**Kick-off: hand-guided vacuum lifter for glass panes**

Our customers build insulating-glass lines and want a lifter to sell with them. One operator must load and unload panes now carried by two or three people. We need an air-powered vacuum lifter that hangs from an overhead beam and is steered by hand.

- **Volume and cost:** 120 a year; works cost at most €7,000 each.
- **Load:** panes up to 300 kg, from 1.2 × 1.2 m. Lift 1,250 mm at 150 mm/s.
- **Supply:** 6 bar air, falling to 5 bar at busy times. There is no electrical supply at the station.
- **Hanging:** IPE 120 beam, flange 64 × 6.3 mm, underside 3,830 mm above the floor. Supply a short beam with end stops, giving at least 0.9 m of travel.
- **Handling:** the line's bed leans back 6°. Upright panes are gripped with their middle 0.7 to 1.5 m above the floor; flat panes lie on tables 0.9 m high. A pane keeps the attitude in which it was gripped, but must turn a quarter turn in its own plane. Gripped 40 mm off centre, it must not turn out of its set position.
- **Safety:** by EN 13155, hold twice the load at the vacuum where the warning sounds. No single hand action may drop a pane. After loss of air the pane must stay held, with a warning, until it is set down.
- **Handling forces:** one hand grip must bear 300 N downward.
- **Mass:** at most 140 kg with the short beam.
- **Surroundings:** indoors, with cutting oil, oil mist and glass splinters.
- **Fitting:** the line builder hangs it and connects one air hose.

Processes and suppliers are open. Please come back with a layout, its load cases and a check against each point above.

## Design

**What the pane does to the lifter**

1. **Load cases.** The pane weighs 300 × 9.81 = 2.94 kN. With about 85 kg of rising tool, the lift must raise 3.78 kN. Gripped upright, the pane hangs in front of the lifter and tries to tip it. Gripped flat, it pulls straight off the cups.

2. **A long rigid column.** A chain hoist with its hook 300 mm above the head would be cheaper. But a pane 266 mm in front of the column puts the common centre of gravity about 300 × 266 / 400 = 200 mm forward, and the head would lean atan(200/300) = 34°. I therefore use a lift cylinder as the column, hung from its top. The pivot is then 1,947 to 3,197 mm above the head, and the lean is only about 6° raised and 4° lowered. The top leans away from the operator, as the bed does.

**Lifting on shop air**

3. **Bore 125 mm, rod 32 mm.** The annulus is 11,468 mm². A 100 mm bore with a 25 mm rod pulls 7,363 mm² × 0.5 MPa = 3.68 kN at 5 bar, too little for 3.78 kN. The 125 mm bore needs 3.3 bar. Its load regulator stops at 4.5 bar, which gives 5.16 kN and limits the jump if a pane breaks.

4. **Rod up, barrel down.** With the rod pointing down, its chromed surface would work among splinters and hands. Upwards it stays clear, and the hoses run down channels in the barrel. The price is that the barrel rises with the load.

5. **A stop tube against bending.** Fully lowered, the lean puts about 3.78 kN × 200/3,097 = 244 N sideways on the rod's eye, 1,436 mm above the bush. That is 350 N m, or 109 MPa in the rod. A 128 mm acetal tube keeps piston band and bushes 192 mm apart, so the band takes 1.9 kN. Without it they would be 64 mm apart and the band would take 5.6 kN.

6. **Holding the load.** A pilot-operated check valve sits in the cylinder's port. A cut lift hose drops nothing, because air leaves by this port only while the operator holds the valve open. The thin sense hose starts at a 0.7 mm restrictor, so if that is cut the pane only sinks slowly.

**Hanging from the beam**

7. **Trolley.** Four flanged wheels run on the lower flange. Their contact ends 32 mm from the beam's middle, 133 mm above the swing pin, so a side pull beyond about 13° would tip the trolley. Steel pads hook round the flange edges and stop that. They also catch the trolley if a wheel fails.

8. **Link with two crossed 20 mm pins.** The column swings 40° every way with little bending in the rod's thread. A thrust bearing above lets it swivel 170° each way.

**Gripping glass**

9. **Four 310 mm cups.** I count the area only out to the flat land's outer edge, 268 mm across. At −0.6 bar one cup pulls 3.38 kN; with friction 0.5 on dry glass, four resist 6.8 kN of sliding, 2.3 times the load. Three would give 1.7 times and miss the standard. NBR seals withstand oil, and ribs back the glass.

10. **Separate vacuum at each cup.** Each has its own ejector, check valve, gauge and 0.35 l reserve, so one leaking cup can't empty the others.

11. **Telescoping arms.** The slides pin at 340, 390 or 440 mm. At 340 mm the cups span about 1,000 mm and fit the smallest pane. The frame's main tubes are 35 × 35 × 2 mm S355. Under a flat pane a spine sees 736 N × 347.5 mm = 256 N m at the centre plate's edge, which is 99 MPa.

**Tilting and turning**

12. **Tilt by hand, empty.** Tilting a held pane would take 2.94 kN × 283 mm = 833 N m. Even on a 150 mm crank that is 5.6 kN, a second cylinder of about 120 mm bore at 5 bar. The brief doesn't ask for it and the cost aim rules it out. A gas spring balances the empty head. A 16 mm plunger, 60 mm from the tilt pin, locks it upright or flat; it bears 833/0.060 = 13.9 kN, or 69 MPa in shear. A pin in a groove of the index disc allows tilting only in the 45° notch, where the arms pass the grips.

13. **Turn on two 6208 bearings.** At 60 mm pitch the outer one carries 2.94 kN × 135/60 = 6.6 kN. A sprung latch rises into notches each 45°. A pane 40 mm off centre loads its nose with 118 N m / 0.121 m = 970 N. A spring-loaded lining, 1,500 N × 0.4 × 101 mm = 60 N m, brakes the turn while the latch is up.

**Controls under the operator's hands**

14. **One manifold instead of loose tubing.** Ten small valves sit on a milled block in a box on the handlebar, with channels in its underside. Full load pressure reaches the cylinder only while all cups hold. Release needs a button and the near grip's thumb valve together, set too far apart for one hand, and works only below 0.9 bar in the cylinder. Below 4 bar of supply a whistle sounds and the pane sinks slowly.

**Making 120 a year**

- Bracket, yoke, frame and handle: laser-cut plate and sawn tube, welded and powder coated. Castings would need patterns that this volume and the cost aim don't justify. Bush and pin bores are made after welding.
- Barrel: extruded and drawn with its hose channels, honed and anodised; milling channels 1,470 mm long would cost more.
- Caps and manifold: milled aluminium. Hub housing, disc and cup plates: turned aluminium, to save mass in the head.
- Spindle, clevis and pins: turned 42CrMo4, zinc plated.
- Cup seals: moulded onto their plates in a simple press mould.
- Bought: beam, bearings, seals, valves, ejectors, gas spring, plunger, fittings and hoses.

**Hoses**

- One 10 mm supply line coils along the beam and again beside the rod, then follows the barrel to a filter regulator within reach.
- The lines from column and head to the handlebar lie on the inner face of the far handle arm. Suction, blow-off and signal lines pass through the hollow spindle, so turning only twists them.

**Assembly and service**

1. Join piston, stop tube and rod; slide them into the barrel and fit the caps.
2. Bolt on the bracket with its handle, then the valve box.
3. Build the head on its spindle, pin it into the bracket, and fit gas spring and plunger.
4. Fit the cups; each comes off with one nut and its hose.
5. Close the trolley round the beam, hang the lifter by one pin, connect the air and test.

**Check against the brief**

- 300 kg at 5 bar: met, 5.16 kN against 3.78 kN.
- Lift 1,250 mm: met. Speed 150 mm/s: to be tested; it needs about 103 l/min × 4.3 = 440 l/min of free air.
- Grip height: met, about 0.5 to 1.75 m with the column plumb. Flat panes: met, cup faces from 0.22 to 1.47 m.
- Smallest pane: met, the cups span about 1,000 mm.
- Quarter turn: met for upright panes on the hub. Flat, the arms would meet the grips, so the whole lifter is swivelled instead.
- Keeping the attitude: met with the plunger in, but missed under a light or a flat pane, where it can be pulled by hand and only instructions guard that. A bolt worked by the cups' vacuum must block it while a pane is held; its place at the plunger, its stroke and its vacuum line have to be worked out.
- 40 mm off centre: met by calculation with the latch in: 970 N, 7 mm above the lugs, bends its 22 × 10 mm nose with about 19 MPa, and S355 yields at 355 MPa. While turning, the brake alone holds only 60/2,943 = 20 mm; at 40 mm the pane would swing round by itself, so the hub needs a damper, still to be sized.
- Bed lean: met with a hand push of up to 3.78 kN × (tan 6° − 200/3,097) = 153 N; a 300 kg pane hangs at 4 to 6° by itself.
- Twice the load: met by calculation at 2.3 on dry glass; friction on oily glass is to be tested. Handbooks give about 0.1 there, so 4 × 3.38 × 0.1 = 1.35 kN against 2.94 kN: missed. A ledge must carry the pane's lower edge; how it gets under a pane that stands on the bed, clears the grips when the head tilts, and follows pane size and quarter turn has to be worked out. The model that follows has no ledge, plunger bolt, hub damper, rod lock or air reserve for the whistle yet, and all five hold up its release.
- No single-action drop: met. The cylinder pressure blocks release, except below about 20 kg of pane or with the lift resting on its lowest stop. There only the pair of controls guards the pane. At the near end of the valve box the release button would be about 160 mm from the thumb valve, which one hand can span. It therefore sits in the middle of the box, √(265² + 100²) = 283 mm away between centres and 283 − 8 − 7 = 268 mm between edges; ISO 13851 asks for 260 mm.
- Holding after loss of air: to be tested; at 5 mm/s a whole stroke takes 250 s, for which each cup may leak 40 ml/min. Missed for a flat pane over open floor: the lift stops with it 0.22 m up, and the whistle, which runs on the cylinder's air, falls silent. It needs an air reserve of its own, still to be sized.
- 300 N on one grip: met by calculation. The hand load gives about 105 MPa where the near arm meets the bracket; the gas spring, with up to 1,950 N 38 mm beside that arm's middle, adds about 100 MPa at most. S355 yields at 355 MPa.
- Oil and splinters: missed for the grip on oily glass, as reckoned above; wear of seals and cups is to be tested.
- Beam travel: met, 1.04 m.
- Mass: estimated at 115 to 125 kg without the ledge, damper, bolt, rod lock and whistle's air reserve, which may add 140 − 125 = 15 kg at most; to be weighed with them.
- No electricity, one air hose: met.
- Cost: not costed, so the €7,000 isn't shown; the parts list has to be priced, with ledge, damper, bolt, rod lock and the whistle's air reserve. Welded plate, bought pneumatics and hand tilt serve it.

**Trade-offs**

- There is no rod lock. If a pane breaks in the air the tool still rises, slowed by a throttle in the foot cap. The jump starts at 2,943/85 = 35 m/s² and can throw the handlebar at the operator, so a rod lock that trips on overspeed must be added; how far the tool still jumps is to be tested.
- The barrel can slip round its round rod when pushed past the swivel stop. That winds up the supply coil beside the rod; how many turns it bears is still to be worked out.
- Opposite slides must be set alike before a heavy pane is turned.

design.py (build123d, millimetres) builds the pieces and their assembly, and ends with product, the parts list, where each made piece names the folder of its shop programs. Its other words: bodies: what moves as one, the first standing still; joins: how the copies of a body hold; joints: a tree, each at 0 in the pose drawn; stops: copies that meet at the end of a range; loops: pins that close a linkage; couples: gears, screws, belts and cables; springs: their two ends; cables: drawn only; order: each copy with the way it comes from, and how far; show: about six seconds of the product at work; stands: false if it is held, hung or bolted down; mounted: what a wall, door or bench holds; yearly: how many are made in a year; spec: the ratings, loads, sizes and flows of such a product; drives: what moves each axis; tools: tool points with their payload. Part 1 of 4:

FILE: design.py
"""Pneumatic vacuum glass lifter, 300 kg: runway trolley, lift cylinder, tilting and turning four-cup head, handlebar."""
from collections import namedtuple
from functools import cache
from math import asin, cos, degrees, dist, radians, sin, tan

from build123d import *


Hole = namedtuple("Hole", "at along d depth tap tap_depth pitch reamed", defaults=(0, 0, 0, False))  # depth: to the drill's tip
PITCH = {3: 0.5, 4: 0.7, 5: 0.8, 6: 1, 8: 1.25, 10: 1.5, 12: 1.75, 16: 2, 20: 2.5}
FINE = 1.5  # pitch of the fine threads
SOCKETS = {12: (6, 7), 16: (8, 9)}  # flats and depth of the hexagon socket in a threaded tip, which holds it against its lock nut
ACCESS = {5: 9.5, 6: 11}  # lets a screw's head through a tube's near wall
RIVET_NUT = (6, 4, 10)  # hole, thread, length; drawn without the bulge that setting gives it
CLEAR = {3: 3.4, 4: 4.5, 5: 5.5, 6: 6.6, 8: 9, 10: 11, 12: 13.5, 20: 21}
G18, G14, G12 = (9.728, 0.907), (13.157, 1.337), (20.955, 1.814)  # ISO 228 pipe threads G1/8, G1/4, G1/2: diameter, pitch
PX, NX, PY, NY, UP, DOWN = (1, 0, 0), (-1, 0, 0), (0, 1, 0), (0, -1, 0), (0, 0, 1), (0, 0, -1)
SIDES = (-1, 1)
TIGHT, PRESS = 0.03, 0.08  # dowel holes are so much under size, bronze bushes so much over
N7 = 0.015  # the seat of a bearing whose outer ring turns is so much under size
ON, UNDER = (Align.CENTER, Align.CENTER, Align.MIN), (Align.CENTER, Align.CENTER, Align.MAX)


def tapped(at, along, d, length, depth, pitch=0):
    pitch = pitch or PITCH[d]
    return Hole(at, along, round((d - pitch) * 10 + 0.01) / 10, depth, d, length, pitch)


def reamed(at, along, d, depth):
    return Hole(at, along, d, depth, reamed=True)


def socket_hole(rows):
    """The hole that is broached to a hexagon, in the threaded tip at the end of a turned outline."""
    flats, deep = SOCKETS[rows[-2][0]]
    return Hole((0, 0, rows[-1][1]), DOWN, flats, deep + 4)


def polar(r, angle):
    return r * cos(radians(angle)), r * sin(radians(angle))


def ring_of(r, count, first=0):
    return [polar(r, first + 360 / count * k) for k in range(count)]


# ---- Pose
LEAN, FRAME_TURN, EXTENSION = 27, 41, 1250
HANG_Z = 3170.5  # the swing pin is 3700 above the hall's floor, so that the hub of the plumb column goes from 500 to 1750 above it

# ---- Lift cylinder, ISO 15552; z = 0 at the barrel's foot, +x toward the operator
BORE, ROD_D, STROKE = 125, 32, 1250
BARREL_W, BARREL_L, LOBE_R, TIE = 136, 1470, 12, 55
LEAD_IN = (3, 2.6)  # on the diameter, and long: 30 degrees lead the seals into the bore and onto the rod
MOUTH_D, MOUTH_L = BORE + LEAD_IN[0], LEAD_IN[1]
HALF = BARREL_W / 2
CHANNEL_IN, CHANNEL_OUT, LIP, LIP_T = 32, 43, 0.5, 1.5
CHANNEL_AT, HOSE_DEEP = (CHANNEL_IN + CHANNEL_OUT) / 2, 62
BARREL_FACE = [(22, HALF), (23, HALF - 2), (26, HALF - 2), (27, HALF), (CHANNEL_IN + LIP, HALF), (CHANNEL_IN + LIP, HALF - LIP_T), (CHANNEL_IN, HALF - LIP_T), (CHANNEL_IN, 58.5),
               (CHANNEL_OUT, 52.5), (CHANNEL_OUT, HALF - LIP_T), (CHANNEL_OUT - LIP, HALF - LIP_T), (CHANNEL_OUT - LIP, HALF)]
COVER_FROM, COVER_TO = 240, 1310  # strips snap behind the lips of the channels that hold hoses
TIES = [(i * TIE, j * TIE) for i in SIDES for j in SIDES]
BARREL_HOLES = [tapped((x, y, z), way, 12, 28, 34) for x, y in TIES for z, way in ((0, UP), (BARREL_L, DOWN))]
TOP_CAP_H, FOOT_CAP_H, CAP_RECESS, CAP_BLEND = 45, 50, 4, 11
CAP_FACE = [(39, HALF - CAP_RECESS), (48, HALF)]
BOSS_D, BOSS_H, SEAT_D, SEAT_H = 60, 45, 20, 13
SPIGOT_D, SPIGOT_H = 124.8, 12
RING_ROOT, RING_W, RING_AT = 119.4, 4.5, 6.5  # O-ring groove
GUIDE_D, GUIDE_L, WIPER_D, WIPER_H, WIPER_SEAT, ROD_PASS = 36, 60, 42, 11, 17, 33
CLIP_GROOVE = (44.5, 2.6)  # for a wire snap ring DIN 7993 B 42
TOP_PORT, FOOT_PORT, VENT_X = 48, (-15, -27), 42
UNION_Y, UNION_Z, UNION_X, UNION_PITCH = 23, -25, 76, 16
CAP_X = HALF - CAP_RECESS
TOP_PORT_HOLE = tapped((TOP_PORT, 0, TOP_CAP_H), DOWN, G12[0], 14, 24, G12[1])
TOP_PASSAGE = Hole((TOP_PORT, 0, -SPIGOT_H), UP, 14, 44)
SENSE_PORT, ANCHOR_AT, ANCHOR_SCREW, ANCHOR_T, ANCHOR_H, ANCHOR_HALF = (0, 46), (-14, 22), 14, 5, 11, 20
SENSE_PORT_HOLE, SENSE_PASSAGE = tapped((*SENSE_PORT, TOP_CAP_H), DOWN, 5, 8, 16), Hole((*SENSE_PORT, -SPIGOT_H), UP, 6, 46)
TOP_SIDE_HOLES = [tapped((ANCHOR_AT[0] + ANCHOR_SCREW * s, CAP_X, ANCHOR_AT[1]), NY, 5, 10, 13) for s in SIDES]
FOOT_PASSAGE = Hole((VENT_X, FOOT_PORT[0], SPIGOT_H), DOWN, 12, 44)
UNION_SCREWS = [(UNION_Y, UNION_Z + 11 * s) for s in SIDES]
FOOT_SIDE_HOLES = [tapped((CAP_X, *FOOT_PORT), NX, G12[0], 13, 25, G12[1]), *[tapped((CAP_X, y, z), NX, 4, 8, 12) for y, z in UNION_SCREWS]]
CUSHION = (74, 40, 6)  # outside, inside, thickness
PISTON_D, PISTON_H, ROD_SEAT, HEAD_SEAT = 124.4, 56, 10, 24
WEDGE_WASHER = (30.7, 21.4, 3.4)  # the piston screw is tightened to 120 N m and no more, as the rod seats on a narrow ring of aluminium
PISTON_OUT = [(PISTON_D - 2, 0), (PISTON_D, 1), (PISTON_D, PISTON_H - 1), (PISTON_D - 2, PISTON_H)]
PISTON_IN = [(33, 0), (33, HEAD_SEAT), (21, HEAD_SEAT), (21, 44.4), (26, 44.4), (26, 46), (32.04, 46), (32.04, 55.5), (33, PISTON_H)]
PISTON_GROOVES = [(110, 5, 15.5), (121.9, 20.4, 35.6), (110, 40.5, 51)]
STOP_L = BARREL_L - 2 * (SPIGOT_H + CUSHION[2]) - PISTON_H - STROKE
STOP_D = 70
STOP_OUT = [(STOP_D - 2, 0), (STOP_D, 1), (STOP_D, STOP_L - 1), (STOP_D - 2, STOP_L)]
STOP_IN = [(34, 0), (32.2, 1), (32.2, STOP_L - 1), (34, STOP_L)]
STOP_HOLES = [tapped((STOP_D / 2, 0, STOP_L / 2), NX, 6, 22, 28)]
ROD_L, EYE_UP, EYE_SHANK = 1590, 50, 78
ROD_OUT = [(ROD_D - 2, 0), (ROD_D, 1.5), (ROD_D, ROD_L - LEAD_IN[1]), (ROD_D - LEAD_IN[0], ROD_L)]
TOMMY_D, TOMMY_Z, ROD_PIN_D, ROD_PIN_Z = 12, ROD_L - 58, 5, ROD_L - 18  # a tommy bar holds the rod while its two threads are tightened; a pin locks the rod end
ROD_HOLES = [tapped((0, 0, 0), UP, 20, 36, 48), tapped((0, 0, ROD_L), DOWN, 20, 32, 44, FINE)]
ROD_CROSS_HOLES = [Hole((ROD_D / 2, 0, z), NX, d, ROD_D + 6) for d, z in ((TOMMY_D, TOMMY_Z), (ROD_PIN_D, ROD_PIN_Z))]
PISTON_Z = SPIGOT_H + CUSHION[2] + EXTENSION
ROD_Z = PISTON_Z + PISTON_H - ROD_SEAT
EYE_Z = ROD_Z + ROD_L + EYE_UP
CAP_TOP = BARREL_L + TOP_CAP_H

# ---- Band
BAND_Z, BAND_W, BAND_T, BAND_R, BAND_BACK, BAND_HOOK = 882, 50, 4, 5, 95, 36
BAND_LEGS = (BAND_BACK + HALF + BAND_T, BAND_HOOK)
BAND_Y, WEB_T, WEB_SCREW = HALF + 0.3, 8, 50
WEB_HOLES = [tapped((WEB_SCREW * s, 0, WEB_T), DOWN, 8, 12, 16) for s in SIDES]
LUG_L, LUG_W, LUG_X = 56, 44, 64

# ---- Bracket and tilt axis
HUB_Z, TILT_X, TILT_RANGE = -143, 17, 100
TOP_T, TOP_FRONT, TOP_REAR, TOP_HALF = 15, -92, 68, 92
TOP_UNDER = -FOOT_CAP_H - TOP_T
GUARD_R, GUARD_D, GUARD_W, GUARD_GATE = 94, 6, 11, 14  # a pin in a groove of the disc lets the head tilt only with its arms square, where they pass the grips; it stays free when the loaded head sags on its lock
GUARD_ANGLE = degrees(asin((TOP_UNDER + TOP_T / 2 - HUB_Z) / GUARD_R))  # the pin lies in the middle of the top plate's thickness
GUARD = (polar(GUARD_R, GUARD_ANGLE)[0], HUB_Z + polar(GUARD_R, GUARD_ANGLE)[1])
GUARD_TAB_X, GUARD_TAB_W, GUARD_TAB_GAP = TOP_FRONT - 12, 18, 2  # a tab reaches through the hub plate and holds the pin close to the disc
GUARD_TAB = [(TOP_FRONT, GUARD[0] + GUARD_TAB_W / 2, 1), (GUARD_TAB_X, GUARD[0] + GUARD_TAB_W / 2, 2), (GUARD_TAB_X, GUARD[0] - GUARD_TAB_W / 2, 2), (TOP_FRONT, GUARD[0] - GUARD_TAB_W / 2, 1)]
TOP_PLATE = [(TOP_FRONT, -TOP_HALF, 3), (TOP_REAR, -TOP_HALF, 3), (TOP_REAR, TOP_HALF, 3), (TOP_FRONT, TOP_HALF, 3), *GUARD_TAB]
TOP_HOLES = [Hole((x, y, TOP_T), DOWN, CLEAR[12], 22) for x, y in TIES]
GUARD_HOLE = reamed((GUARD_TAB_X, GUARD[0], TOP_T / 2), PX, GUARD_D - TIGHT, 22)
AIR_AT, AIR_LUG_W, AIR_LUG_T, AIR_SCREW, AIR_X = (-15, 86, 70), 50, 6, (17, 14), 26  # the filter regulator stands on a lug behind the barrel, within reach
AIR_LUG = [(-AIR_LUG_W / 2, -FOOT_CAP_H - AIR_AT[2]), (AIR_LUG_W / 2, -FOOT_CAP_H - AIR_AT[2]), (AIR_LUG_W / 2, 24, 6), (-AIR_LUG_W / 2, 24, 6)]
AIR_SCREWS = [(AIR_SCREW[0] * s, AIR_SCREW[1] * s) for s in SIDES]
AIR_LUG_HOLES = [tapped((x, z, AIR_LUG_T), DOWN, 5, 9, 12) for x, z in AIR_SCREWS]
CHEEK_T, CHEEK_Y, CHEEK_FRONT, CHEEK_REAR = 12, 78, -88, 66
CHEEK_OUT = CHEEK_Y + CHEEK_T
CHEEK = [(CHEEK_FRONT, TOP_UNDER), (CHEEK_FRONT, -160, 35), (CHEEK_REAR, -178), (CHEEK_REAR, TOP_UNDER)]
SHIP_HOLE = (-68, -103)  # takes a pin through cheek and yoke for transport and service
LOCK_R, LOCK_ANGLE, LOCK_D, LOCK_PULL, LOCK_TILTS = 60, 160, 16, 24, (0, 90)  # the plunger locks the head upright and flat


def about_tilt(r, angle):
    x, z = polar(r, angle)
    return TILT_X + x, HUB_Z + z


LOCK = about_tilt(LOCK_R, LOCK_ANGLE)
LOCK_BOSS, LOCK_THREAD = (36, 26), (24, 2)  # on the far cheek
LOCK_BOSS_HOLES = [tapped((0, 0, LOCK_BOSS[1]), DOWN, LOCK_THREAD[0], 31, 42, LOCK_THREAD[1])]
PIN_D, WASHER_D, WASHER_T, KEEPER_R, KEEPER_ANGLE = 25, 38, 5, 21.5, 70
KEEPER = about_tilt(KEEPER_R, KEEPER_ANGLE)
KEEPER_HOLE = tapped((*KEEPER, CHEEK_T), DOWN, 5, 15, 18)
CHEEK_HOLES = [Hole((*SHIP_HOLE, CHEEK_T), DOWN, LOCK_D, 22), KEEPER_HOLE]
LOCK_CHEEK_HOLES = [reamed((*LOCK, CHEEK_T), DOWN, LOCK_D + 0.2, 22), KEEPER_HOLE]
CHEEK_BORE = reamed((TILT_X, HUB_Z, CHEEK_T), DOWN, PIN_D, 24)
PIN_L = 2 * CHEEK_OUT
PIN_OUT = [(23, 0), (PIN_D - 0.06, 1), (PIN_D - 0.06, PIN_L - 1), (23, PIN_L)]
PIN_HOLES = [tapped((0, 0, 0), UP, 12, 20, 28), tapped((0, 0, PIN_L), DOWN, 12, 20, 28)]
YOKE_T, YOKE_Y, YOKE_LOW, BUSH_SEAT, BUSH_LIP = 10, 66, -187, 30, 1.5
YOKE_OUT = YOKE_Y + YOKE_T
SECTOR_R, CRANK_R, CRANK_ANGLE, CRANK_EAR = 76, 45, 263, 14  # the plunger rides on the sector between its holes; the gas spring works on the crank
CRANK = about_tilt(CRANK_R, CRANK_ANGLE)


def on_tail(z):
    """On the yoke's rear edge, which lies flat against the top plate at full tilt."""
    return TILT_X + (TOP_UNDER - HUB_Z - (z - HUB_Z) * cos(radians(TILT_RANGE))) / sin(radians(TILT_RANGE)), z


SECTOR = [about_tilt(SECTOR_R, a) for a in (50, 90, 130)]
YOKE = [(TOP_FRONT, YOKE_LOW), on_tail(YOKE_LOW), on_tail(-168), (*about_tilt(45, 20), 20), SECTOR[0], SECTOR[-1], (TOP_FRONT, SECTOR[-1][1])]
YOKE_HOLES = [Hole((*SHIP_HOLE, YOKE_T), DOWN, LOCK_D + 1, 18), *[Hole((*about_tilt(LOCK_R, LOCK_ANGLE - tilt), YOKE_T), DOWN, LOCK_D + 0.5, 18) for tilt in LOCK_TILTS], tapped((*CRANK, YOKE_T), DOWN, 10, 14, 19)]
YOKE_BORE = reamed((TILT_X, HUB_Z, YOKE_T), DOWN, BUSH_SEAT, 24)
BUSH_L = BUSH_LIP + YOKE_T
BUSH_OUT = [(38, 0), (38, BUSH_LIP), (BUSH_SEAT + PRESS, BUSH_LIP), (BUSH_SEAT + PRESS, BUSH_L - 1), (29.4, BUSH_L)]
BUSH_IN = [(26, 0), (PIN_D + PRESS, 0.5), (PIN_D + PRESS, BUSH_L - 0.5), (26, BUSH_L)]  # closes to size when pressed in
FLOOR_L, FLOOR_T = 80, 5
HUB_PLATE_T, HUB_PLATE_UP, HUB_PLATE_DOWN, SPINDLE_PCD, PILOT_D = 12, 88, 77, 70, 25
HUB_X = TOP_FRONT - HUB_PLATE_T
TURN_RANGE, TURN_STOP_R, TURN_STOP_D, TURN_GROOVE = 90, 74, 12, (12.6, 9)
BRAKE, BRAKE_EAR, BRAKE_PAD, BRAKE_STACK = polar(101, -45), 24, (20, 14), (20, 10.2, 9.7)  # 1500 N on a lining of friction 0.4 brake the turn with 60 N m
HUB_PLATE_HOLES = [reamed((0, 0, HUB_PLATE_T), DOWN, PILOT_D, 24), reamed((0, TURN_STOP_R, HUB_PLATE_T), DOWN, TURN_STOP_D - TIGHT, 20), Hole((*BRAKE, HUB_PLATE_T), DOWN, BRAKE_PAD[0] + 0.2, 22)]

# ---- Hub; z runs toward the glass
SPINDLE_D, SPINDLE_BORE, FLANGE_T, SPINDLE_L = 40, 18, 12, 110
BEARING, BEARING_AT, BEARING_PITCH = (40, 80, 18), 18, 60  # 6208
NUT_AT = BEARING_AT + BEARING_PITCH + BEARING[2]
SPINDLE_OUT = [(23, -10), (PILOT_D - 0.03, -9), (PILOT_D - 0.03, 0), (99, 0), (100, 0.5), (100, 11.5), (99, FLANGE_T), (50, FLANGE_T), (50, BEARING_AT), (SPINDLE_D, BEARING_AT), (SPINDLE_D, SPINDLE_L - 1.5), (37, SPINDLE_L)]
SPINDLE_IN = [(SPINDLE_BORE + 2, -10), (SPINDLE_BORE, -9), (SPINDLE_BORE, SPINDLE_L - 2), (SPINDLE_BORE + 4, SPINDLE_L)]  # no edge for the hoses to chafe on
SPINDLE_HOLES = [tapped((x, y, 0), UP, 10, 16, 21) for x, y in ring_of(SPINDLE_PCD / 2, 6)]
SPACER_L = BEARING_PITCH - BEARING[2]
INNER_SPACER, OUTER_SPACER = (49, 40.3), (79.8, 72)
DISC_D, DISC_T, DISC_R, DISC_X, HUB_PCD = 250, 30, 9, -108, 120
DISC_OUT = [(DISC_D - 2 * DISC_R, 0), (DISC_D, DISC_R, DISC_R), (DISC_D, DISC_T - DISC_R), (DISC_D - 2 * DISC_R, DISC_T, DISC_R)]
DISC_FLOOR, DISC_RELIEF = 14, 0.2  # the disc seats on the housing's flange alone; its floor stands clear of the spigot and keeps the bearings in
DISC_IN = [(104, 0), (104, 9), (72, 9), (72, DISC_FLOOR - DISC_RELIEF), (100, DISC_FLOOR - DISC_RELIEF), (100, 29.5), (101, DISC_T)]
NOTCHES, NOTCH_W, NOTCH_DEEP, NOTCH_R = (0, -45, -90), 10.8, 13, 4.2
GUARD_FROM = 270 - GUARD_ANGLE
GATE_AT = polar(GUARD_R, GUARD_FROM + NOTCHES[1])
GATE_TO = tuple(a + b for a, b in zip(GATE_AT, polar(GUARD_GATE, 180 + NOTCHES[1])))
DISC_HOLES = [tapped((x, y, DISC_T), DOWN, 10, 18.5, 25) for x, y in ring_of(HUB_PCD / 2, 6, 90 - FRAME_TURN)]
HOUSING_X, HOUSING_L = HUB_X - BEARING_AT, 82
HOUSING_OUT = [(98, 0), (99.94, 1), (99.94, 16), (144, 16), (145, 16.5), (145, 54.5), (144, 55), (100, 55), (100, 81), (98, HOUSING_L)]
HOUSING_IN = [(81, 0), (BEARING[1] - N7, 1), (BEARING[1] - N7, 78), (72, 78), (72, HOUSING_L)]
HOUSING_HOLES = [Hole((x, y, 16), UP, CLEAR[10], 46) for x, y in ring_of(HUB_PCD / 2, 6)]

# ---- Latch
LATCH, LATCH_SLOPE, LATCH_LIFT, LEVER_T, LEVER_W, LEVER_L = (-82, -286), 15, 22, 10, 16, 165
NOSE_IN = 8  # the nose stands between the notch's square flanks, short of its round corners
NOSE_FRONT, NOSE_TOP = -52, HUB_Z - DISC_D / 2 + NOSE_IN - LATCH[1]
HEEL_X, HEEL_Z = -10, 12  # the dropped lever rests on a heel of the filler, between the lugs
SPRING_X, SPRING_LOW, SPRING_TOP, PEG_D = 29, 18, 60, 4  # from the latch pin


def on_lever(along, across):
    return tuple(a + b for a, b in zip(polar(along, LATCH_SLOPE), polar(across, LATCH_SLOPE + 90)))


LEVER = [(NOSE_FRONT, NOSE_TOP), (NOSE_FRONT, -16, 8), (0, -12, 20), on_lever(30, -LEVER_W / 2), (*on_lever(LEVER_L + 10, -LEVER_W / 2), 7), (*on_lever(LEVER_L + 10, LEVER_W / 2), 7),
         on_lever(40, LEVER_W / 2), (SPRING_X + 6, SPRING_LOW), (21, SPRING_LOW), (0, HEEL_Z, 10), (-30, HEEL_Z, 2), (-30, NOSE_TOP)]
LEVER_HOLES = [Hole((0, 0, LEVER_T), DOWN, 10.3, 17), tapped((*on_lever(LEVER_L, 0), LEVER_T), DOWN, 6, 13, 17), reamed((SPRING_X, SPRING_LOW, LEVER_T / 2), NY, PEG_D - TIGHT, 10)]
LUG_T, FILLER_T, LUG_REAR, JAW_TOP = 8, 12, 44, 15  # the lugs reach under the disc and take the nose's side load
LUG_NOTCH = [(HUB_X - LATCH[0], HUB_Z - HUB_PLATE_DOWN - LATCH[1]), (TOP_FRONT - LATCH[0], HUB_Z - HUB_PLATE_DOWN - LATCH[1]), (TOP_FRONT - LATCH[0], YOKE_LOW - LATCH[1]), (LUG_REAR, YOKE_LOW - LATCH[1])]
LATCH_LUG = [*LUG_NOTCH, (LUG_REAR, 36, 10), (8, -16, 14), (NOSE_FRONT, -16, 14), (NOSE_FRONT, JAW_TOP, 3), (HUB_X - LATCH[0], JAW_TOP, 2)]
LATCH_LUG_HOLES = [reamed((0, 0, LUG_T), DOWN, 10 - TIGHT, 15)]
FILLER_LOW = LUG_REAR * tan(radians(LATCH_SLOPE + LATCH_LIFT)) + LEVER_W / 2 / cos(radians(LATCH_SLOPE + LATCH_LIFT))  # stops the lifted lever
FILLER = [*LUG_NOTCH, (LUG_REAR, FILLER_LOW), (SPRING_X + 6, FILLER_LOW), (SPRING_X + 6, SPRING_TOP), (SPRING_X - 6, SPRING_TOP), (SPRING_X - 18, FILLER_LOW),
          (HEEL_X, FILLER_LOW, 6), (HEEL_X, HEEL_Z), (HUB_X - LATCH[0], HEEL_Z)]
LATCH_SPRING = (11.4, 1.8, 12, 48, SPRING_TOP - SPRING_LOW)  # outside, wire, active coils, free, fitted

# ---- Cup frame; each arm runs out along its own +y, and z is the column's x
TUBE, TUBE_WALL, TUBE_R, SLIDE, SLIDE_WALL, TIE_TUBE, HOOK_TUBE = 35, 2, 4, 30, 3, 25, 20
SPINE_Z, SIDE_Z = -194.5, -159.5
SPINE_X, SPINE_OUT, SPINE_BACK = 100, 300, 235
LONG_X, LONG_FROM, LONG_TO, SHORT_X, SHORT_TO = 110, 30, 280, 65, 305
SHORT_FROM = SPINE_X - TUBE / 2
SPINE_TIE, SIDE_TIE, HOOK_L, HOOK_LUG = 222, 262, 58, (42, 20, 4)
CENTRE_T, SLIDE_BOLT, STUB_BOLT, SLIDE_L, STUB_L = 10, 250, 95, 260, 130
CENTRE_HOLES = [Hole((x, y, CENTRE_T), DOWN, CLEAR[10], 16) for x, y in ring_of(HUB_PCD / 2, 6)]
SLIDE_SETTINGS = (340, 390, 440)  # a cross bolt with a lock nut pins each slide; it is drawn up only snug. For turning heavy panes, opposite slides are set alike
GAUGE_OFFSET, GAUGE_AHEAD, GAUGE_PLATE_T, GAUGE_PLATE_Z, EJECTOR_SCREW = 90, 20, 5, 7, 32
FEED_SCREW, TANK_SCREW, TANK_SHIFT = 14, 46, -40  # the reserves of the side arms lie behind their long tubes
TANK_D, TANK_HALF, TANK_Y, TANK_Z, TANK_HOSE, TANK_SWITCH = 60, 70, 50, 2, (-5, 92, -6), (-38, 82, -13)  # from the glass side of the tube that carries it
Arm = namedtuple("Arm", "z cup_x cup_y stub_x stub_end")
ARMS = [Arm(SPINE_Z, -SPINE_X, 440, SPINE_X, 295), Arm(SIDE_Z, -LONG_X, 340, SHORT_X, 335),
        Arm(SPINE_Z, -SPINE_X, 440, SPINE_X, 295),  # set like the arm opposite
        Arm(SIDE_Z, -LONG_X, 440, SHORT_X, 335)]


def across(z, size, d, x=0):
    return Hole((x, size / 2, z), NY, d, size + 8)


# Tubes: width, height, wall, corner radius, length, holes, mitre
SPINE = (TUBE, TUBE, TUBE_WALL, TUBE_R, SPINE_BACK + SPINE_OUT, [across(SPINE_BACK + SLIDE_BOLT, TUBE, 8.5), across(SPINE_BACK - ARMS[0].stub_end + STUB_BOLT, TUBE, 8.5),
                                                                 *[Hole((0, TUBE / 2, SPINE_BACK + TANK_SHIFT + TANK_SCREW * s), NY, RIVET_NUT[0], 8) for s in SIDES]])
CROSS = (TUBE, TUBE, TUBE_WALL, TUBE_R, 2 * SPINE_X - TUBE, [Hole((0, TUBE / 2, SPINE_X - TUBE / 2 + x * s), NY, RIVET_NUT[0], 8) for x in (FEED_SCREW, TANK_SCREW) for s in SIDES])
LONG = (TUBE, TUBE, TUBE_WALL, TUBE_R, LONG_TO - LONG_FROM, [across(SLIDE_BOLT - LONG_FROM, TUBE, 8.5)])
SHORT = (TUBE, TUBE, TUBE_WALL, TUBE_R, SHORT_TO - SHORT_FROM, [across(ARMS[1].stub_end - STUB_BOLT - SHORT_FROM, TUBE, 8.5)])
INNER_TIE = (TIE_TUBE, TIE_TUBE, 2, 3, 2 * SPINE_X - TUBE, [])
OUTER_TIE = (TIE_TUBE, TIE_TUBE, 2, 3, LONG_X + SHORT_X - TUBE, [])
HOOK = (HOOK_TUBE, HOOK_TUBE, 2, 3, HOOK_L, [])
SLIDE_TUBE = (SLIDE, SLIDE, SLIDE_WALL, 4, SLIDE_L, [across(SLIDE_L + SLIDE / 2 - r + SLIDE_BOLT, SLIDE, 8.5) for r in SLIDE_SETTINGS])
STUB = (SLIDE, SLIDE, SLIDE_WALL, 4, STUB_L, [across(STUB_L - STUB_BOLT, SLIDE, 8.5)])
GAUGE_PLATE = [(-38, -15, 5), (38, -15), (52, -44), (GAUGE_OFFSET - SLIDE / 2, -44), (GAUGE_OFFSET - SLIDE / 2, -GAUGE_AHEAD), (42, 15, 10), (-38, 15, 5)]

# ---- Cups; z = 0 at the glass
CUP_X, CUP_D, CUP_PLATE_D, CUP_FRONT, CUP_BACK, CUP_FLOAT, CUP_TURN = -266, 310, 260, 6, 22, 6, 57
HOLDER_T, HOLDER_SCREWS = 6, [(62 * i, 26 * j) for i in SIDES for j in SIDES]
HOLDER = [(85, -39, 5), (85, 39, 5), (0, 49, 60), (-85, 39, 5), (-85, -39, 5), (0, -49, 60)]
PORT_R, PORT_ANGLE, STEM_D, STEM_HEAD, STEM_THREAD = 103, 150, 19.95, (32, 4), 26
CUP_RIM, CUP_STEP_D, CUP_PINHOLES = CUP_BACK - 1, 228, [polar(86, angle) for angle in (73, 80)]
CUP_OUT = [(CUP_PLATE_D, CUP_FRONT), (CUP_PLATE_D, CUP_RIM - 2.5), (CUP_PLATE_D - 8, CUP_RIM), (CUP_STEP_D + 2, CUP_RIM), (CUP_STEP_D, CUP_BACK)]
CUP_IN = [(0, CUP_BACK - STEM_HEAD[1]), (STEM_HEAD[0] + 0.2, CUP_BACK - STEM_HEAD[1]), (STEM_HEAD[0] + 0.2, CUP_BACK)]
CUP_HOLES = [*[tapped((x, y, CUP_BACK), DOWN, 6, 10, 13.5) for x, y in HOLDER_SCREWS], tapped((*polar(PORT_R, PORT_ANGLE), CUP_BACK), DOWN, G14[0], 19, 26, G14[1]),
             *[Hole((x, y, CUP_BACK), DOWN, 4, 6) for x, y in CUP_PINHOLES]]
SKIN_Z, LAND_Z, RIB_RADII, RIB_W, RIB_GAP = 5, 3, (12, 38, 64, 90), 6, 4  # ribs level with the land back the glass, which spans 23 mm at most; gaps lead the air to the port
SEAL_FRONT = [(0, CUP_FRONT), (0, SKIN_Z), (116, SKIN_Z), (116.5, LAND_Z), (134, LAND_Z), (CUP_D / 2, 0.8)]  # radius, height
SEAL_BACK = [(CUP_D / 2, 3), (138, 9), (134, 15), (CUP_PLATE_D / 2, 15)]
COVER = [(0, 0), (155.5, 0), (157, 2), (156.5, 5), (130.5, CUP_RIM - 1.9), (126.4, CUP_RIM + 0.7), (126, CUP_RIM), (CUP_PLATE_D / 2, CUP_RIM - 2.5), (155.8, 4.5), (156.1, 2.2), (CUP_D / 2, 0.8), (0, 0.8)]
SEAT_Z = CUP_BACK + HOLDER_T
BOSS_Z = SPINE_Z - SLIDE / 2
NOSE_D, NOSE_L, BOSS_LEAST = 27, 14, 42  # a nose inside the spring sets the two bushes of a boss far enough apart for a cup that meets the glass rim first
COLLAR = BOSS_Z - NOSE_L - CUP_X - SEAT_Z - CUP_FLOAT  # ends the float
SPRING_SEAT_OUT = [(44, 0), (44, 2), (36, 6, 4), (NOSE_D, 6), (NOSE_D, COLLAR)]
SPRING_SEAT_IN = [(20.2, 0), (20.2, COLLAR)]
CUP_SPRING = (33, 2.4, 3, 38, BOSS_Z - CUP_X - SEAT_Z - 6)
BUSH = (20, 23, 25)


def boss_length(z):
    return max(z + SLIDE / 2 - BOSS_Z, BOSS_LEAST)


def boss_back(z):
    """The boss's rear face, from the glass."""
    return BOSS_Z + boss_length(z) - CUP_X


def boss_hole(z):
    return reamed((0, 0, boss_length(z)), DOWN, BUSH[1], boss_length(z) + NOSE_L + 12)


def stem_out(z):
    low, top = CUP_BACK - STEM_HEAD[1], boss_back(z)
    return [(31, low), (STEM_HEAD[0], low + 0.5), (STEM_HEAD[0], CUP_BACK), (STEM_D, CUP_BACK), (STEM_D, top - 0.5), (19, top), (16, top), (16, top + STEM_THREAD - 1.5), (13, top + STEM_THREAD)]


# ---- Handlebar; origin in the crossbar's middle, x along the arms
BAR_AT, BAR_SLOPE, BAR, BAR_HALF, ARM_W = (273, -203), 11.5, 30, 280, 20
ARM_Y = CHEEK_Y + ARM_W / 2
ARM_ROOT = (BAR_AT[0] - CHEEK_REAR) / cos(radians(BAR_SLOPE))
GRIP, GRIP_X, GRIP_Y, GRIP_Z, GRIP_L = 25, 67, 260, -3, 218
LOOP_D, LOOP_HALF, LOOP_OUT, LOOP_R, RUNG_D = 12, 84, 48, 22, 8
RUNG_AT, RUNG_L = {-1: 58, 1: 28}, LOOP_OUT - LOOP_D / 2 - 0.5
LOOP_HOLES = [tapped((0, LOOP_HALF * s, 0), PX, 6, 12, 16) for s in SIDES]
RUNG_HOLES = [tapped((0, 0, 0), UP, 5, 12, 16)]
BOX_HALF, BOX_T, BOX_R, BOX_FRONT, BOX_REAR, BOX_LOW, BOX_TOP, BOX_SEAM, END_T = 155, 2, 2, BAR / 2, 76, -12, 46, 60, 10
END_Y, BOX_BOLT_Z, PANEL_SCREWS, LID_SCREW, THUMB_HOSE = BOX_HALF - END_T / 2, 2, (0, 20), 38, (58, 35.5)
END_HOSE_D = 12  # takes a rubber sleeve for the thumb valves' hoses
HOOD_FRONT, HOOD_FROM = -10, -38  # the lid reaches over the crossbar and the hoses
LID = [(BOX_FRONT, -BOX_HALF), (BOX_SEAM - 1, -BOX_HALF), (BOX_SEAM - 1, BOX_HALF), (HOOD_FRONT, BOX_HALF, 8), (HOOD_FRONT, HOOD_FROM + BOX_FRONT - HOOD_FRONT, 8), (BOX_FRONT, HOOD_FROM, 8)]
TIES_AT = (-136, -116, -96)  # the first leaves the hoses room to bend clear of the yoke's tail
RATING, RATING_WING, RATING_Y, RATING_SCREWS = (26, 200, 2), (96, 80), -140, (-227, -53)  # the wing fills the gap between the box and the near grip
HANDLE_ARM = (BAR, ARM_W, 2, 3, ARM_ROOT - BAR / 2, [], -BAR_SLOPE)
CROSSBAR = (BAR, BAR, 2, 3, 2 * BAR_HALF, [*[Hole((BAR / 2 * i, -BOX_BOLT_Z, BAR_HALF + END_Y * s), (-i, 0, 0), size, 8) for s in SIDES for i, size in ((1, CLEAR[5]), (-1, ACCESS[5]))],
                                          *[Hole((0, -BAR / 2, BAR_HALF + y), PY, RIVET_NUT[0], 8) for y in RATING_SCREWS]])
STRUT_X, STRUT_LUG_H, STRUT_LUG_T = -45, 24, ARM_Y - ARM_W / 2 - YOKE_Y  # the gas spring lies along the inner face of the near arm
STRUT_LUG = [(STRUT_X - 30, -STRUT_LUG_H / 2, 5), (-BAR / 2, -STRUT_LUG_H / 2), (-BAR / 2, STRUT_LUG_H / 2), (STRUT_X - 30, STRUT_LUG_H / 2, 5)]
STRUT_LUG_HOLES = [tapped((STRUT_X, 0, STRUT_LUG_T), DOWN, 10, 16, 21)]
STRUT_FOOT = tuple(a + b for a, b in zip(BAR_AT, polar(STRUT_X, -BAR_SLOPE)))
STRUT_L, STRUT_D, STRUT_ROD, STRUT_EYE, STRUT_OFF = dist(CRANK, STRUT_FOOT), 28, 14, (16, 14), 9  # the eye's bore and width, and its distance from the yoke
STRUT_Y, STRUT_BUSH_L = STRUT_OFF + STRUT_EYE[1] / 2 + 0.2 - YOKE_Y, STRUT_OFF + STRUT_EYE[1] + 0.4
STRUT_BUSH_OUT = [(23, 0), (24, 0.5), (24, STRUT_OFF), (STRUT_EYE[0] - 0.06, STRUT_OFF), (STRUT_EYE[0] - 0.06, STRUT_BUSH_L - 0.5), (STRUT_EYE[0] - 1, STRUT_BUSH_L)]
STRUT_BUSH_IN = [(10.5, 0), (10.5, STRUT_BUSH_L)]
GRIP_STUB = (GRIP, GRIP, 2, 3, GRIP_X - GRIP / 2 - BAR / 2, [])


def grip_bar(side):
    screws = [(-LOOP_HALF, 6), (LOOP_HALF, 6), (RUNG_AT[side], 5)]
    hose = Hole((0, -side * GRIP / 2, GRIP_L / 2 - GRIP_Z + THUMB_HOSE[1]), (0, side, 0), 11, 8)
    return GRIP, GRIP, 2, 3, GRIP_L, [*[Hole((GRIP / 2 * s, 0, GRIP_L / 2 + z), (-s, 0, 0), size, 8) for z, d in screws for s, size in ((1, CLEAR[d]), (-1, ACCESS[d]))], hose]


# Manifold with its channels in the underside; x is measured from its middle
MANIFOLD, MANIFOLD_X, GASKET_T, BACKING_T = (52, 286, 16), 46, 2, 6  # the backing plate squeezes the gasket by about 13%; it is drawn unsqueezed
MANIFOLD_Z = BOX_LOW + BOX_T + GASKET_T
DECK = MANIFOLD_Z + MANIFOLD[2]
VALVE_SCREWS, VALVE_H, BUTTON_Z, KNOB_X, TOP_PORT_Z = ((-22, -2), (22, 2)), 24, 13, -6, 29
LANE = {"whistle": -16.5, "alarm": -16.5, "booster pilot": -16.5, "load": -16.5, "up": -16.5, "lift": -11.5, "exhaust": -11.5,
        "sense": -6.5, "unloaded": -6.5, "released": -6.5, "supply": 0, "gripped": 6.5, "empty": 6.5, "suction": 11.5, "blow-off": 16.5}  # x of each channel; those that share a lane follow each other
CHANNEL_SIZE = {"supply": (6, 6, 5), "lift": (3, 8, 5)}  # width, depth, port
SIGNAL_SIZE = (3, 4, 2.5)
Station = namedtuple("Station", "y width ports")  # ports: the channel, and how far from the valve's middle
STATIONS = {"low air": Station(34, 12, {"supply": 0, "sense": 0, "whistle": 3, "alarm": -3}),
            "unload": Station(21, 12, {"supply": 0, "sense": 3, "unloaded": -3}),
            "release": Station(5, 18, {"unloaded": 4, "released": -4}),  # its button stands more than 260 from the near thumb valve, so that one hand can't work both
            "alarm": Station(-11, 12, {"suction": 0, "gripped": 0, "alarm": 0}),
            "booster": Station(-30, 24, {"supply": 0, "lift": 0, "booster pilot": -6}),
            "stop": Station(-52, 18, {"supply": 0, "exhaust": 0}),
            "selector": Station(-68, 12, {"gripped": 3, "booster pilot": 3, "load": -3, "empty": -3}),
            "load": Station(-87, 24, {"load": 4, "up": -4}),
            "empty": Station(-109, 18, {"empty": 0, "up": 0}),
            "grip": Station(-128, 18, {"supply": 0, "suction": 0, "blow-off": 0, "exhaust": 0, "released": 0})}
TOP_PORTS = {"stop": ("stop", 8, 1), "load": ("load", 14, 1), "grip": ("grip", 8, -1), "release": ("grip", 14, -1)}  # push-in ports on top of a valve: the valve, x, and the end of the box that they face
ELBOWS = {name: (LANE[name], y, hose) for name, y, hose in (("supply", 110, 10), ("lift", 93, 10), ("suction", 79, 6), ("blow-off", 67, 6), ("gripped", 56, 4), ("sense", 46, 4))}
ELBOW_Z, WHISTLE, HOSE_NOTCH = 17, (-14, 131), (41, 120, 15.5)
COMB_T, COMB_LAP, COMB_SLOTS = 2, 8, {"supply": 12, "lift": 13.5, "suction": 6.5, "blow-off": 6.5, "gripped": 4.5, "sense": 4.5}
VALVE_PORTS = [(name, valve.y + off) for valve in STATIONS.values() for name, off in valve.ports.items()]
CHANNEL_ENDS = [*[(name, y) for name, (x, y, hose) in ELBOWS.items()], ("whistle", WHISTLE[1]), ("exhaust", -MANIFOLD[1] / 2 - 3)]  # the exhaust runs out at the manifold's end, into the vented box
CHANNELS = {name: (*CHANNEL_SIZE.get(name, SIGNAL_SIZE)[:2], [(x, end(y for other, y in VALVE_PORTS + CHANNEL_ENDS if other == name)) for end in (min, max)]) for name, x in LANE.items()}  # width, depth, way
MANIFOLD_PORTS = [*[Hole((LANE[name], y, MANIFOLD[2]), DOWN, d, MANIFOLD[2] - depth + 2) for name, y in VALVE_PORTS for width, depth, d in [CHANNEL_SIZE.get(name, SIGNAL_SIZE)]],
                  *[tapped((x, y, MANIFOLD[2]), DOWN, G18[0], 7, depth, G18[1]) for x, y, depth in ((*ELBOWS["supply"][:2], 13), (*ELBOWS["lift"][:2], 11.5), (*WHISTLE, 14.5))],
                  *[tapped((x, y, MANIFOLD[2]), DOWN, 5, 7, 14) for x, y, hose in ELBOWS.values() if hose < 10],
                  *[tapped((x, valve.y + y, MANIFOLD[2]), DOWN, 3, 7.5, 10) for valve in STATIONS.values() for x, y in VALVE_SCREWS]]
FLOOR_SCREWS = [(21.5 * s, y) for s in SIDES for y in (-119, -60, -3, 44, 84, 120)]
MANIFOLD_FIXINGS = [tapped((x, y, 0), UP, 4, 9, 12) for x, y in FLOOR_SCREWS]
BACKING_HOLES = [Hole((x, y, BACKING_T), DOWN, CLEAR[4], 10) for x, y in FLOOR_SCREWS]
BUTTONS = [STATIONS[name].y for name in ("stop", "grip", "release")]
END_HOLES = [tapped((BOX_FRONT + BOX_T, BOX_BOLT_Z, END_T / 2), PX, 5, 11, 15), *[tapped((BOX_REAR - BOX_T, z, END_T / 2), NX, 4, 9.5, 13) for z in PANEL_SCREWS],
             tapped((LID_SCREW, BOX_TOP - BOX_T, END_T / 2), NY, 4, 9.5, 13), tapped((MANIFOLD_X, BOX_LOW + BOX_T, END_T / 2), PY, 4, 9.5, 13), Hole((*THUMB_HOSE, END_T), DOWN, END_HOSE_D, 16)]

# ---- Suspension
CLEVIS_D, CLEVIS_W, CLEVIS_LOW, CLEVIS_TOP, SHANK_TOP, SLOT_W, SLOT_TOP = 80, 42, -22, 52, 123, 26.6, 28  # the slot takes the tongue's plate as rolled, up to 26 thick
SWING_RANGE, SWIVEL_RANGE, SWIVEL_PIN_Z, SWIVEL_STOP_R, NUT_PIN_Z = 40, 170, (SLOT_TOP + CLEVIS_TOP) / 2, 46, 115
CARDAN, TONGUE_R, TONGUE_W, TONGUE_T, TONGUE_L, LINK_T = 100, 21, 26, 25, 72, 8  # a link with two crossed pins lets the column swing every way


def stop_pin(reach, width):
    """Where a 6 mm pin meets a shank of that width at the end of its swing, further out than a hand can push the lifter."""
    return [a + b for a, b in zip(polar(reach, SWING_RANGE - 90), polar(width / 2 + 3, SWING_RANGE))]


SWING_STOP, SWAY_STOP = stop_pin(24, TONGUE_W), stop_pin(30, 20)
TONGUE_HOLES = [reamed((0, 0, TONGUE_T), DOWN, BUSH[1], 37)]
LINK_CHEEK = [(-19, 52, 4), (19, 52, 4), (38, 0, 20), (38, -24, 8), (-38, -24, 8), (-38, 0, 20)]
LINK_HOLES = [reamed((0, 0, LINK_T), DOWN, 20, 18), *[reamed((SWAY_STOP[0] * s, SWAY_STOP[1], LINK_T), DOWN, 6 - TIGHT, 13) for s in SIDES]]
BLOCK, BLOCK_Z, BLOCK_SCREW, THRUST, THRUST_SEAT = (80, 110, 30), CLEVIS_TOP + 0.5, 40, (20, 35, 10), 4
THRUST_Z = BLOCK_Z + BLOCK[2] - THRUST_SEAT
CLEVIS_OUT = [(CLEVIS_D - 4, CLEVIS_LOW), (CLEVIS_D, CLEVIS_LOW + 2), (CLEVIS_D, CLEVIS_TOP - 1), (CLEVIS_D - 2, CLEVIS_TOP), (19.96, CLEVIS_TOP), (19.96, SHANK_TOP - 2), (16, SHANK_TOP)]
CLEVIS_HOLES = [reamed((0, -CLEVIS_W / 2, 0), PY, 20, CLEVIS_W + 10), *[reamed((SWING_STOP[0] * s, -CLEVIS_W / 2, SWING_STOP[1]), PY, 6 - TIGHT, CLEVIS_W + 5) for s in SIDES],
                reamed((0, -CLEVIS_D / 2, SWIVEL_PIN_Z), PY, 8 - TIGHT, 19), Hole((0, -10, NUT_PIN_Z), PY, 4, 24)]
SWING_PIN_OUT = [(29, -6), (30, -5.5), (30, 0), (19.96, 0), (19.96, CLEVIS_W - 1), (19, CLEVIS_W - 0.5), (16, CLEVIS_W - 0.5), (16, CLEVIS_W + 24.5), (13, CLEVIS_W + 26)]
BLOCK_STOP = reamed((0, SWIVEL_STOP_R, 0), UP, 8 - TIGHT, 20)
BLOCK_SIDE_HOLES = [tapped((BLOCK[0] / 2 * s, BLOCK_SCREW * j, BLOCK[2] / 2), (-s, 0, 0), 10, 20, 26) for s in SIDES for j in SIDES]
RAIL, RAIL_L, RAIL_Z = (64, 120, 4.4, 6.3, 7), 1280, 127
WHEEL_D, WHEEL_X, WHEEL_Y, TROLLEY_T, TROLLEY_HALF = 60, 14, 62, 8, 100
AXLE_Z = RAIL_Z + RAIL[3] + WHEEL_D / 2
WHEEL_OUT = [(WHEEL_D - 2, 0), (WHEEL_D, 1), (WHEEL_D, 19), (69, 19), (70, 19.5), (70, 22.5), (69, 23)]
WHEEL_IN = [(36, 0), (35 - N7, 0.5), (35 - N7, 15), (30, 15), (30, 23)]
WHEEL_GROOVES = [(37, 2.4, 4)]
AXLE_OUT = [(14, 0), (15, 0.5), (15, 15), (20, 15), (20, 26), (12, 26), (12, 53), (9.6, 54)]
AXLE_GROOVES = [(14.3, 2.9, 4)]
TROLLEY = [(-BLOCK[1] / 2, BLOCK_Z, 6), (BLOCK[1] / 2, BLOCK_Z, 6), (TROLLEY_HALF, 130, 15), (TROLLEY_HALF, 192, 12), (-TROLLEY_HALF, 192, 12), (-TROLLEY_HALF, 130, 15)]
AIR_Z, GAUGE_WASHER = 105, (20, 10.5, 2)  # for a flange wider than 65 the washers go between block and plates, and open the wheels from 66 to 70
PAD_T, PAD_IN, PAD_LOW, PAD_TOP, PAD_PLAY, PAD_DROP, PAD_SCREWS = 15, 22, 114, 160, 1.5, 2, (141, 152)  # the wheels' flanges guide; the steel pads keep the trolley from tipping, and catch it if a wheel fails
PAD_JAW = [(PAD_IN, RAIL_Z + RAIL[3] + PAD_PLAY), (RAIL[0] / 2 + PAD_PLAY, RAIL_Z + RAIL[3] + PAD_PLAY), (RAIL[0] / 2 + PAD_PLAY, RAIL_Z - PAD_DROP), (PAD_IN, RAIL_Z - PAD_DROP)]
PAD = [(PAD_IN, PAD_LOW, 2), (BLOCK[0] / 2, PAD_LOW), (BLOCK[0] / 2, PAD_TOP), (PAD_IN, PAD_TOP, 2), *PAD_JAW]
PAD_HOLES = [tapped((BLOCK[0] / 2, z, PAD_T / 2), NX, 5, 14, 17) for z in PAD_SCREWS]
TROLLEY_HOLES = [*[reamed((WHEEL_Y * s, AXLE_Z, TROLLEY_T), DOWN, 12.05, 16) for s in SIDES], *[Hole((0, z, TROLLEY_T), DOWN, CLEAR[5], 12) for z in PAD_SCREWS],
                 *[tapped((0, AIR_Z + ANCHOR_SCREW * s, TROLLEY_T), DOWN, 5, 11, 14) for s in SIDES]]
END_PLATE, BUFFER, END_ANCHOR = (120, 132, 8), (25, 20), (-44, 30)
BUFFER_X = (BLOCK[0] + TROLLEY_T) / 2
END_PLATE_HOLES = [tapped((BUFFER_X * s, AXLE_Z - RAIL_Z - RAIL[1] / 2, END_PLATE[2]), DOWN, 6, 11, 15) for s in SIDES]
END_PLATE_HOLES += [tapped((END_ANCHOR[0], END_ANCHOR[1] + ANCHOR_SCREW * s, END_PLATE[2]), DOWN, 5, 11, 14) for s in SIDES]
TRAVEL = RAIL_L / 2 - BUFFER[1] - TROLLEY_HALF


# ---- Sketches and features that pieces share
def outline(corners):
    """A polygon; a corner's third number is its radius."""
    with BuildSketch() as sketch:
        points = [c[:2] for c in corners]
        anticlockwise = sum(a[0] * b[1] - a[1] * b[0] for a, b in zip(points, points[1:] + points[:1])) > 0
        Polygon(*(points if anticlockwise else points[::-1]), align=None)
        for x, y, r in (c for c in corners if len(c) > 2):
            fillet(sketch.vertices().sort_by_distance((x, y, 0))[0], r)
    return sketch.sketch


def four_faces(face, corner):
    """The corners of a square section from half of one face."""
    side = [(-c[0], *c[1:]) for c in face[::-1]] + face + [(HALF, HALF, corner)]
    turns = (lambda x, y: (x, y), lambda x, y: (y, -x), lambda x, y: (-x, -y), lambda x, y: (-y, x))
    return [(*turn(*c[:2]), *c[2:]) for turn in turns for c in side]


def cap_outline():
    return outline(four_faces([(*CAP_FACE[0], CAP_BLEND), (*CAP_FACE[1], CAP_BLEND)], LOBE_R))


def section(outside, inside=()):
    """Half of a turned piece from (diameter, z) rows; a third number is the radius of the arc that ends there."""
    inside = list(inside) or [(0, outside[-1][1])]
    rows = [*outside, *inside[::-1], *([(0, outside[0][1])] if inside[0][0] == 0 else []), outside[0]]
    with BuildSketch(Plane.XZ) as sketch:
        with BuildLine():
            for a, b in zip(rows, rows[1:]):
                if len(b) > 2:
                    RadiusArc((a[0] / 2, a[1]), (b[0] / 2, b[1]), -b[2])
                else:
                    Line((a[0] / 2, a[1]), (b[0] / 2, b[1]))
        make_face()
    return sketch.sketch


def sleeve(outside, inside, length):
    return [(outside, 0), (outside, length)], [(inside, 0), (inside, length)]

def cutter(hole):
    tip = hole.depth - 0.3 * hole.d
    thread = [(hole.tap, 0), (hole.tap, hole.tap_depth), (hole.d, hole.tap_depth)] if hole.tap else [(hole.d, 0)]
    with BuildPart(mode=Mode.PRIVATE) as tool:
        revolve(section([*thread, (hole.d, tip), (0.01, hole.depth)]), Axis.Z)
    return Plane(hole.at, z_dir=hole.along).location * tool.part


def drill(holes):
    if holes:
        add([cutter(hole) for hole in holes], mode=Mode.SUBTRACT)


def bores(points, d):
    drill([Hole((x, y, -20), UP, d, 150) for x, y in points])


def turned(outside, inside=(), grooves=(), holes=()):
    with BuildPart() as piece:
        revolve(section(outside, inside), Axis.Z)
        for d, low, high in grooves:
            other = max(r[0] for r in outside) + 2 if not inside or d > max(r[0] for r in inside if r[1] <= high) + 4 else 1
            revolve(section([(max(d, other), low), (max(d, other), high)], [(min(d, other), low), (min(d, other), high)]), Axis.Z, mode=Mode.SUBTRACT)
        drill(holes)
    return piece.part


def socketed(outside, grooves=()):
    """A turned pin with a hexagon socket in its threaded tip."""
    flats, deep = SOCKETS[outside[-2][0]]
    with BuildPart() as piece:
        add(turned(outside, grooves=grooves, holes=[socket_hole(outside)]))
        with BuildSketch(Plane.XY.offset(outside[-1][1])):
            RegularPolygon(flats / 2 + 0.02, 6, major_radius=False)
        extrude(amount=-deep, mode=Mode.SUBTRACT)
    return piece.part


def tube(w, h, wall, r, length, holes, mitre=0):
    with BuildPart() as piece:
        with BuildSketch(Plane.XY.offset(-w * bool(mitre))):
            RectangleRounded(w, h, r)
            RectangleRounded(w - 2 * wall, h - 2 * wall, r - wall, mode=Mode.SUBTRACT)
        extrude(amount=length + w * bool(mitre))
        if mitre:
            split(bisect_by=Plane((0, 0, 0), z_dir=(-tan(radians(mitre)), 0, 1)))
        drill(holes)
    return piece.part


def angle(a, b, t, r):
    """A bent section: outer corner at the origin, legs a along x and b along y."""
    return outline([(0, 0, r + t), (a, 0), (a, t), (t, t, r), (t, b), (0, b)])


def coil(outside, wire, coils, free, fitted):
    return turned(*sleeve(outside, outside - 2 * wire, fitted))


# ---- Lift cylinder
def make_barrel():
    with BuildPart() as piece:
        extrude(outline(four_faces(BARREL_FACE, LOBE_R)), BARREL_L)
        with BuildSketch():
            Circle(BORE / 2)
            with Locations(*TIES):
                Circle(BARREL_HOLES[0].d / 2)
        extrude(amount=BARREL_L, mode=Mode.SUBTRACT)
        with Locations(Pos(0, 0, 0), Pos(0, 0, BARREL_L) * Rot(180, 0, 0)):
            Cone(MOUTH_D / 2, BORE / 2, MOUTH_L, align=ON, mode=Mode.SUBTRACT)
        drill(BARREL_HOLES)
    return piece.part


def spigot(way):
    rows = [(SPIGOT_D, 0), (SPIGOT_D, RING_AT - RING_W / 2), (RING_ROOT, RING_AT - RING_W / 2), (RING_ROOT, RING_AT + RING_W / 2), (SPIGOT_D, RING_AT + RING_W / 2), (SPIGOT_D, SPIGOT_H - 1), (SPIGOT_D - 2, SPIGOT_H)]
    return section([(d, way * z) for d, z in rows[::way]])


def make_top_cap():
    with BuildPart() as piece:
        extrude(cap_outline(), TOP_CAP_H)
        revolve(spigot(-1), Axis.Z)
        with Locations((0, 0, TOP_CAP_H)):
            Cylinder(BOSS_D / 2, BOSS_H, align=ON)
        chamfer(piece.edges().group_by(Axis.Z)[-1], 1.5)
        bores([(0, 0)], ROD_PASS)
        with Locations((0, 0, -SPIGOT_H)):
            Cylinder(GUIDE_D / 2, GUIDE_L, align=ON, mode=Mode.SUBTRACT)
        with Locations((0, 0, TOP_CAP_H + BOSS_H)):
            Cylinder(WIPER_D / 2, WIPER_SEAT, align=UNDER, mode=Mode.SUBTRACT)
            Cone(WIPER_D / 2, WIPER_D / 2 + 0.5, 0.5, align=UNDER, mode=Mode.SUBTRACT)
        with Locations((0, 0, TOP_CAP_H + BOSS_H - WIPER_SEAT + WIPER_H)):
            Cylinder(CLIP_GROOVE[0] / 2, CLIP_GROOVE[1], align=ON, mode=Mode.SUBTRACT)
        with Locations(*[(x, y, TOP_CAP_H) for x, y in TIES]):
            Cylinder(SEAT_D / 2, SEAT_H, align=UNDER, mode=Mode.SUBTRACT)
        bores(TIES, CLEAR[12])
        drill([TOP_PASSAGE, TOP_PORT_HOLE, SENSE_PASSAGE, SENSE_PORT_HOLE, *TOP_SIDE_HOLES])
    return piece.part


def make_foot_cap():
    with BuildPart() as piece:
        extrude(cap_outline(), -FOOT_CAP_H)
        revolve(spigot(1), Axis.Z)
        drill([Hole((x, y, 0), DOWN, CLEAR[12], FOOT_CAP_H + 8) for x, y in TIES])
        drill([FOOT_PASSAGE, *FOOT_SIDE_HOLES])
    return piece.part


def make_piston():
    return turned(PISTON_OUT, PISTON_IN, PISTON_GROOVES)


def make_piston_rod():
    return turned(ROD_OUT, holes=ROD_HOLES + ROD_CROSS_HOLES)


def make_stop_tube():
    return turned(STOP_OUT, STOP_IN, holes=STOP_HOLES)


def make_cushion():
    return turned(*sleeve(*CUSHION))


def make_band_strip():
    with BuildPart() as piece:
        extrude(angle(*BAND_LEGS, BAND_T, BAND_R), BAND_W / 2, both=True)
    return piece.part


def make_band_web():
    with BuildPart() as piece:
        Box(2 * BAND_Y, BAND_W, WEB_T, align=ON)
        drill(WEB_HOLES)
    return piece.part


def make_band_lug():
    with BuildPart() as piece:
        with BuildSketch():
            RectangleRounded(LUG_L, LUG_W, 6)
            with Locations((LUG_L / 2 - 14, 0)):
                Circle(6, mode=Mode.SUBTRACT)
        extrude(amount=BAND_T)
    return piece.part


# ---- Bracket, yoke and latch
def make_top_plate():
    with BuildPart() as piece:
        extrude(outline(TOP_PLATE), TOP_T)
        drill([*TOP_HOLES, GUARD_HOLE])
    return piece.part


def make_air_lug():
    with BuildPart() as piece:
        extrude(outline(AIR_LUG), AIR_LUG_T)
        drill(AIR_LUG_HOLES)
    return piece.part


def make_bracket_cheek():
    with BuildPart() as piece:
        extrude(outline(CHEEK), CHEEK_T)
        drill([CHEEK_BORE, *CHEEK_HOLES])
    return piece.part


def make_lock_cheek():
    with BuildPart() as piece:
        extrude(outline(CHEEK), CHEEK_T)
        drill([CHEEK_BORE, *LOCK_CHEEK_HOLES])
    return piece.part


def make_lock_boss():
    with BuildPart() as piece:
        Cylinder(LOCK_BOSS[0] / 2, LOCK_BOSS[1], align=ON)
        drill(LOCK_BOSS_HOLES)
    return piece.part


def make_yoke_cheek():
    with BuildPart() as piece:
        with BuildSketch():
            with BuildLine():
                ThreePointArc(*SECTOR)
                Line(SECTOR[-1], SECTOR[0])
            make_face()
            add(outline(YOKE))
            with Locations(CRANK):
                Circle(CRANK_EAR)
        extrude(amount=YOKE_T)
        drill([YOKE_BORE, *YOKE_HOLES])
    return piece.part


def make_yoke_floor():
    with BuildPart() as piece:
        Box(FLOOR_L, 2 * YOKE_Y, FLOOR_T, align=ON)
    return piece.part


def make_hub_plate():
    with BuildPart() as piece:
        with BuildSketch():
            with Locations((0, (HUB_PLATE_UP - HUB_PLATE_DOWN) / 2)):
                RectangleRounded(2 * YOKE_OUT, HUB_PLATE_UP + HUB_PLATE_DOWN, 6)
            with Locations(BRAKE):
                Circle(BRAKE_EAR)
            with Locations((GUARD[0], HUB_PLATE_UP)):
                RectangleRounded(GUARD_TAB_W + 2 * GUARD_TAB_GAP, 2 * (HUB_Z + HUB_PLATE_UP - TOP_UNDER + GUARD_TAB_GAP), 4, mode=Mode.SUBTRACT)
        extrude(amount=HUB_PLATE_T)
        bores(ring_of(SPINDLE_PCD / 2, 6), CLEAR[10])
        drill(HUB_PLATE_HOLES)
    return piece.part


def make_tilt_pin():
    return turned(PIN_OUT, holes=PIN_HOLES)


def make_tilt_bush():
    return turned(BUSH_OUT, BUSH_IN)


def make_pin_washer():
    with BuildPart() as piece:
        with BuildSketch():
            Circle(WASHER_D / 2)
            Circle(CLEAR[12] / 2, mode=Mode.SUBTRACT)
            with Locations(polar(KEEPER_R, KEEPER_ANGLE)):
                Circle(4.6, mode=Mode.SUBTRACT)
        extrude(amount=WASHER_T)
    return piece.part


def make_strut_lug():
    with BuildPart() as piece:
        extrude(outline(STRUT_LUG), STRUT_LUG_T)
        drill(STRUT_LUG_HOLES)
    return piece.part


def make_strut_bush():
    return turned(STRUT_BUSH_OUT, STRUT_BUSH_IN)


def make_latch_lug():
    with BuildPart() as piece:
        extrude(outline(LATCH_LUG), LUG_T)
        drill(LATCH_LUG_HOLES)
    return piece.part


def make_latch_filler():
    with BuildPart() as piece:
        extrude(outline(FILLER), FILLER_T)
    return piece.part


def make_latch_lever():
    with BuildPart() as piece:
        extrude(outline(LEVER), LEVER_T)
        drill(LEVER_HOLES)
    return piece.part
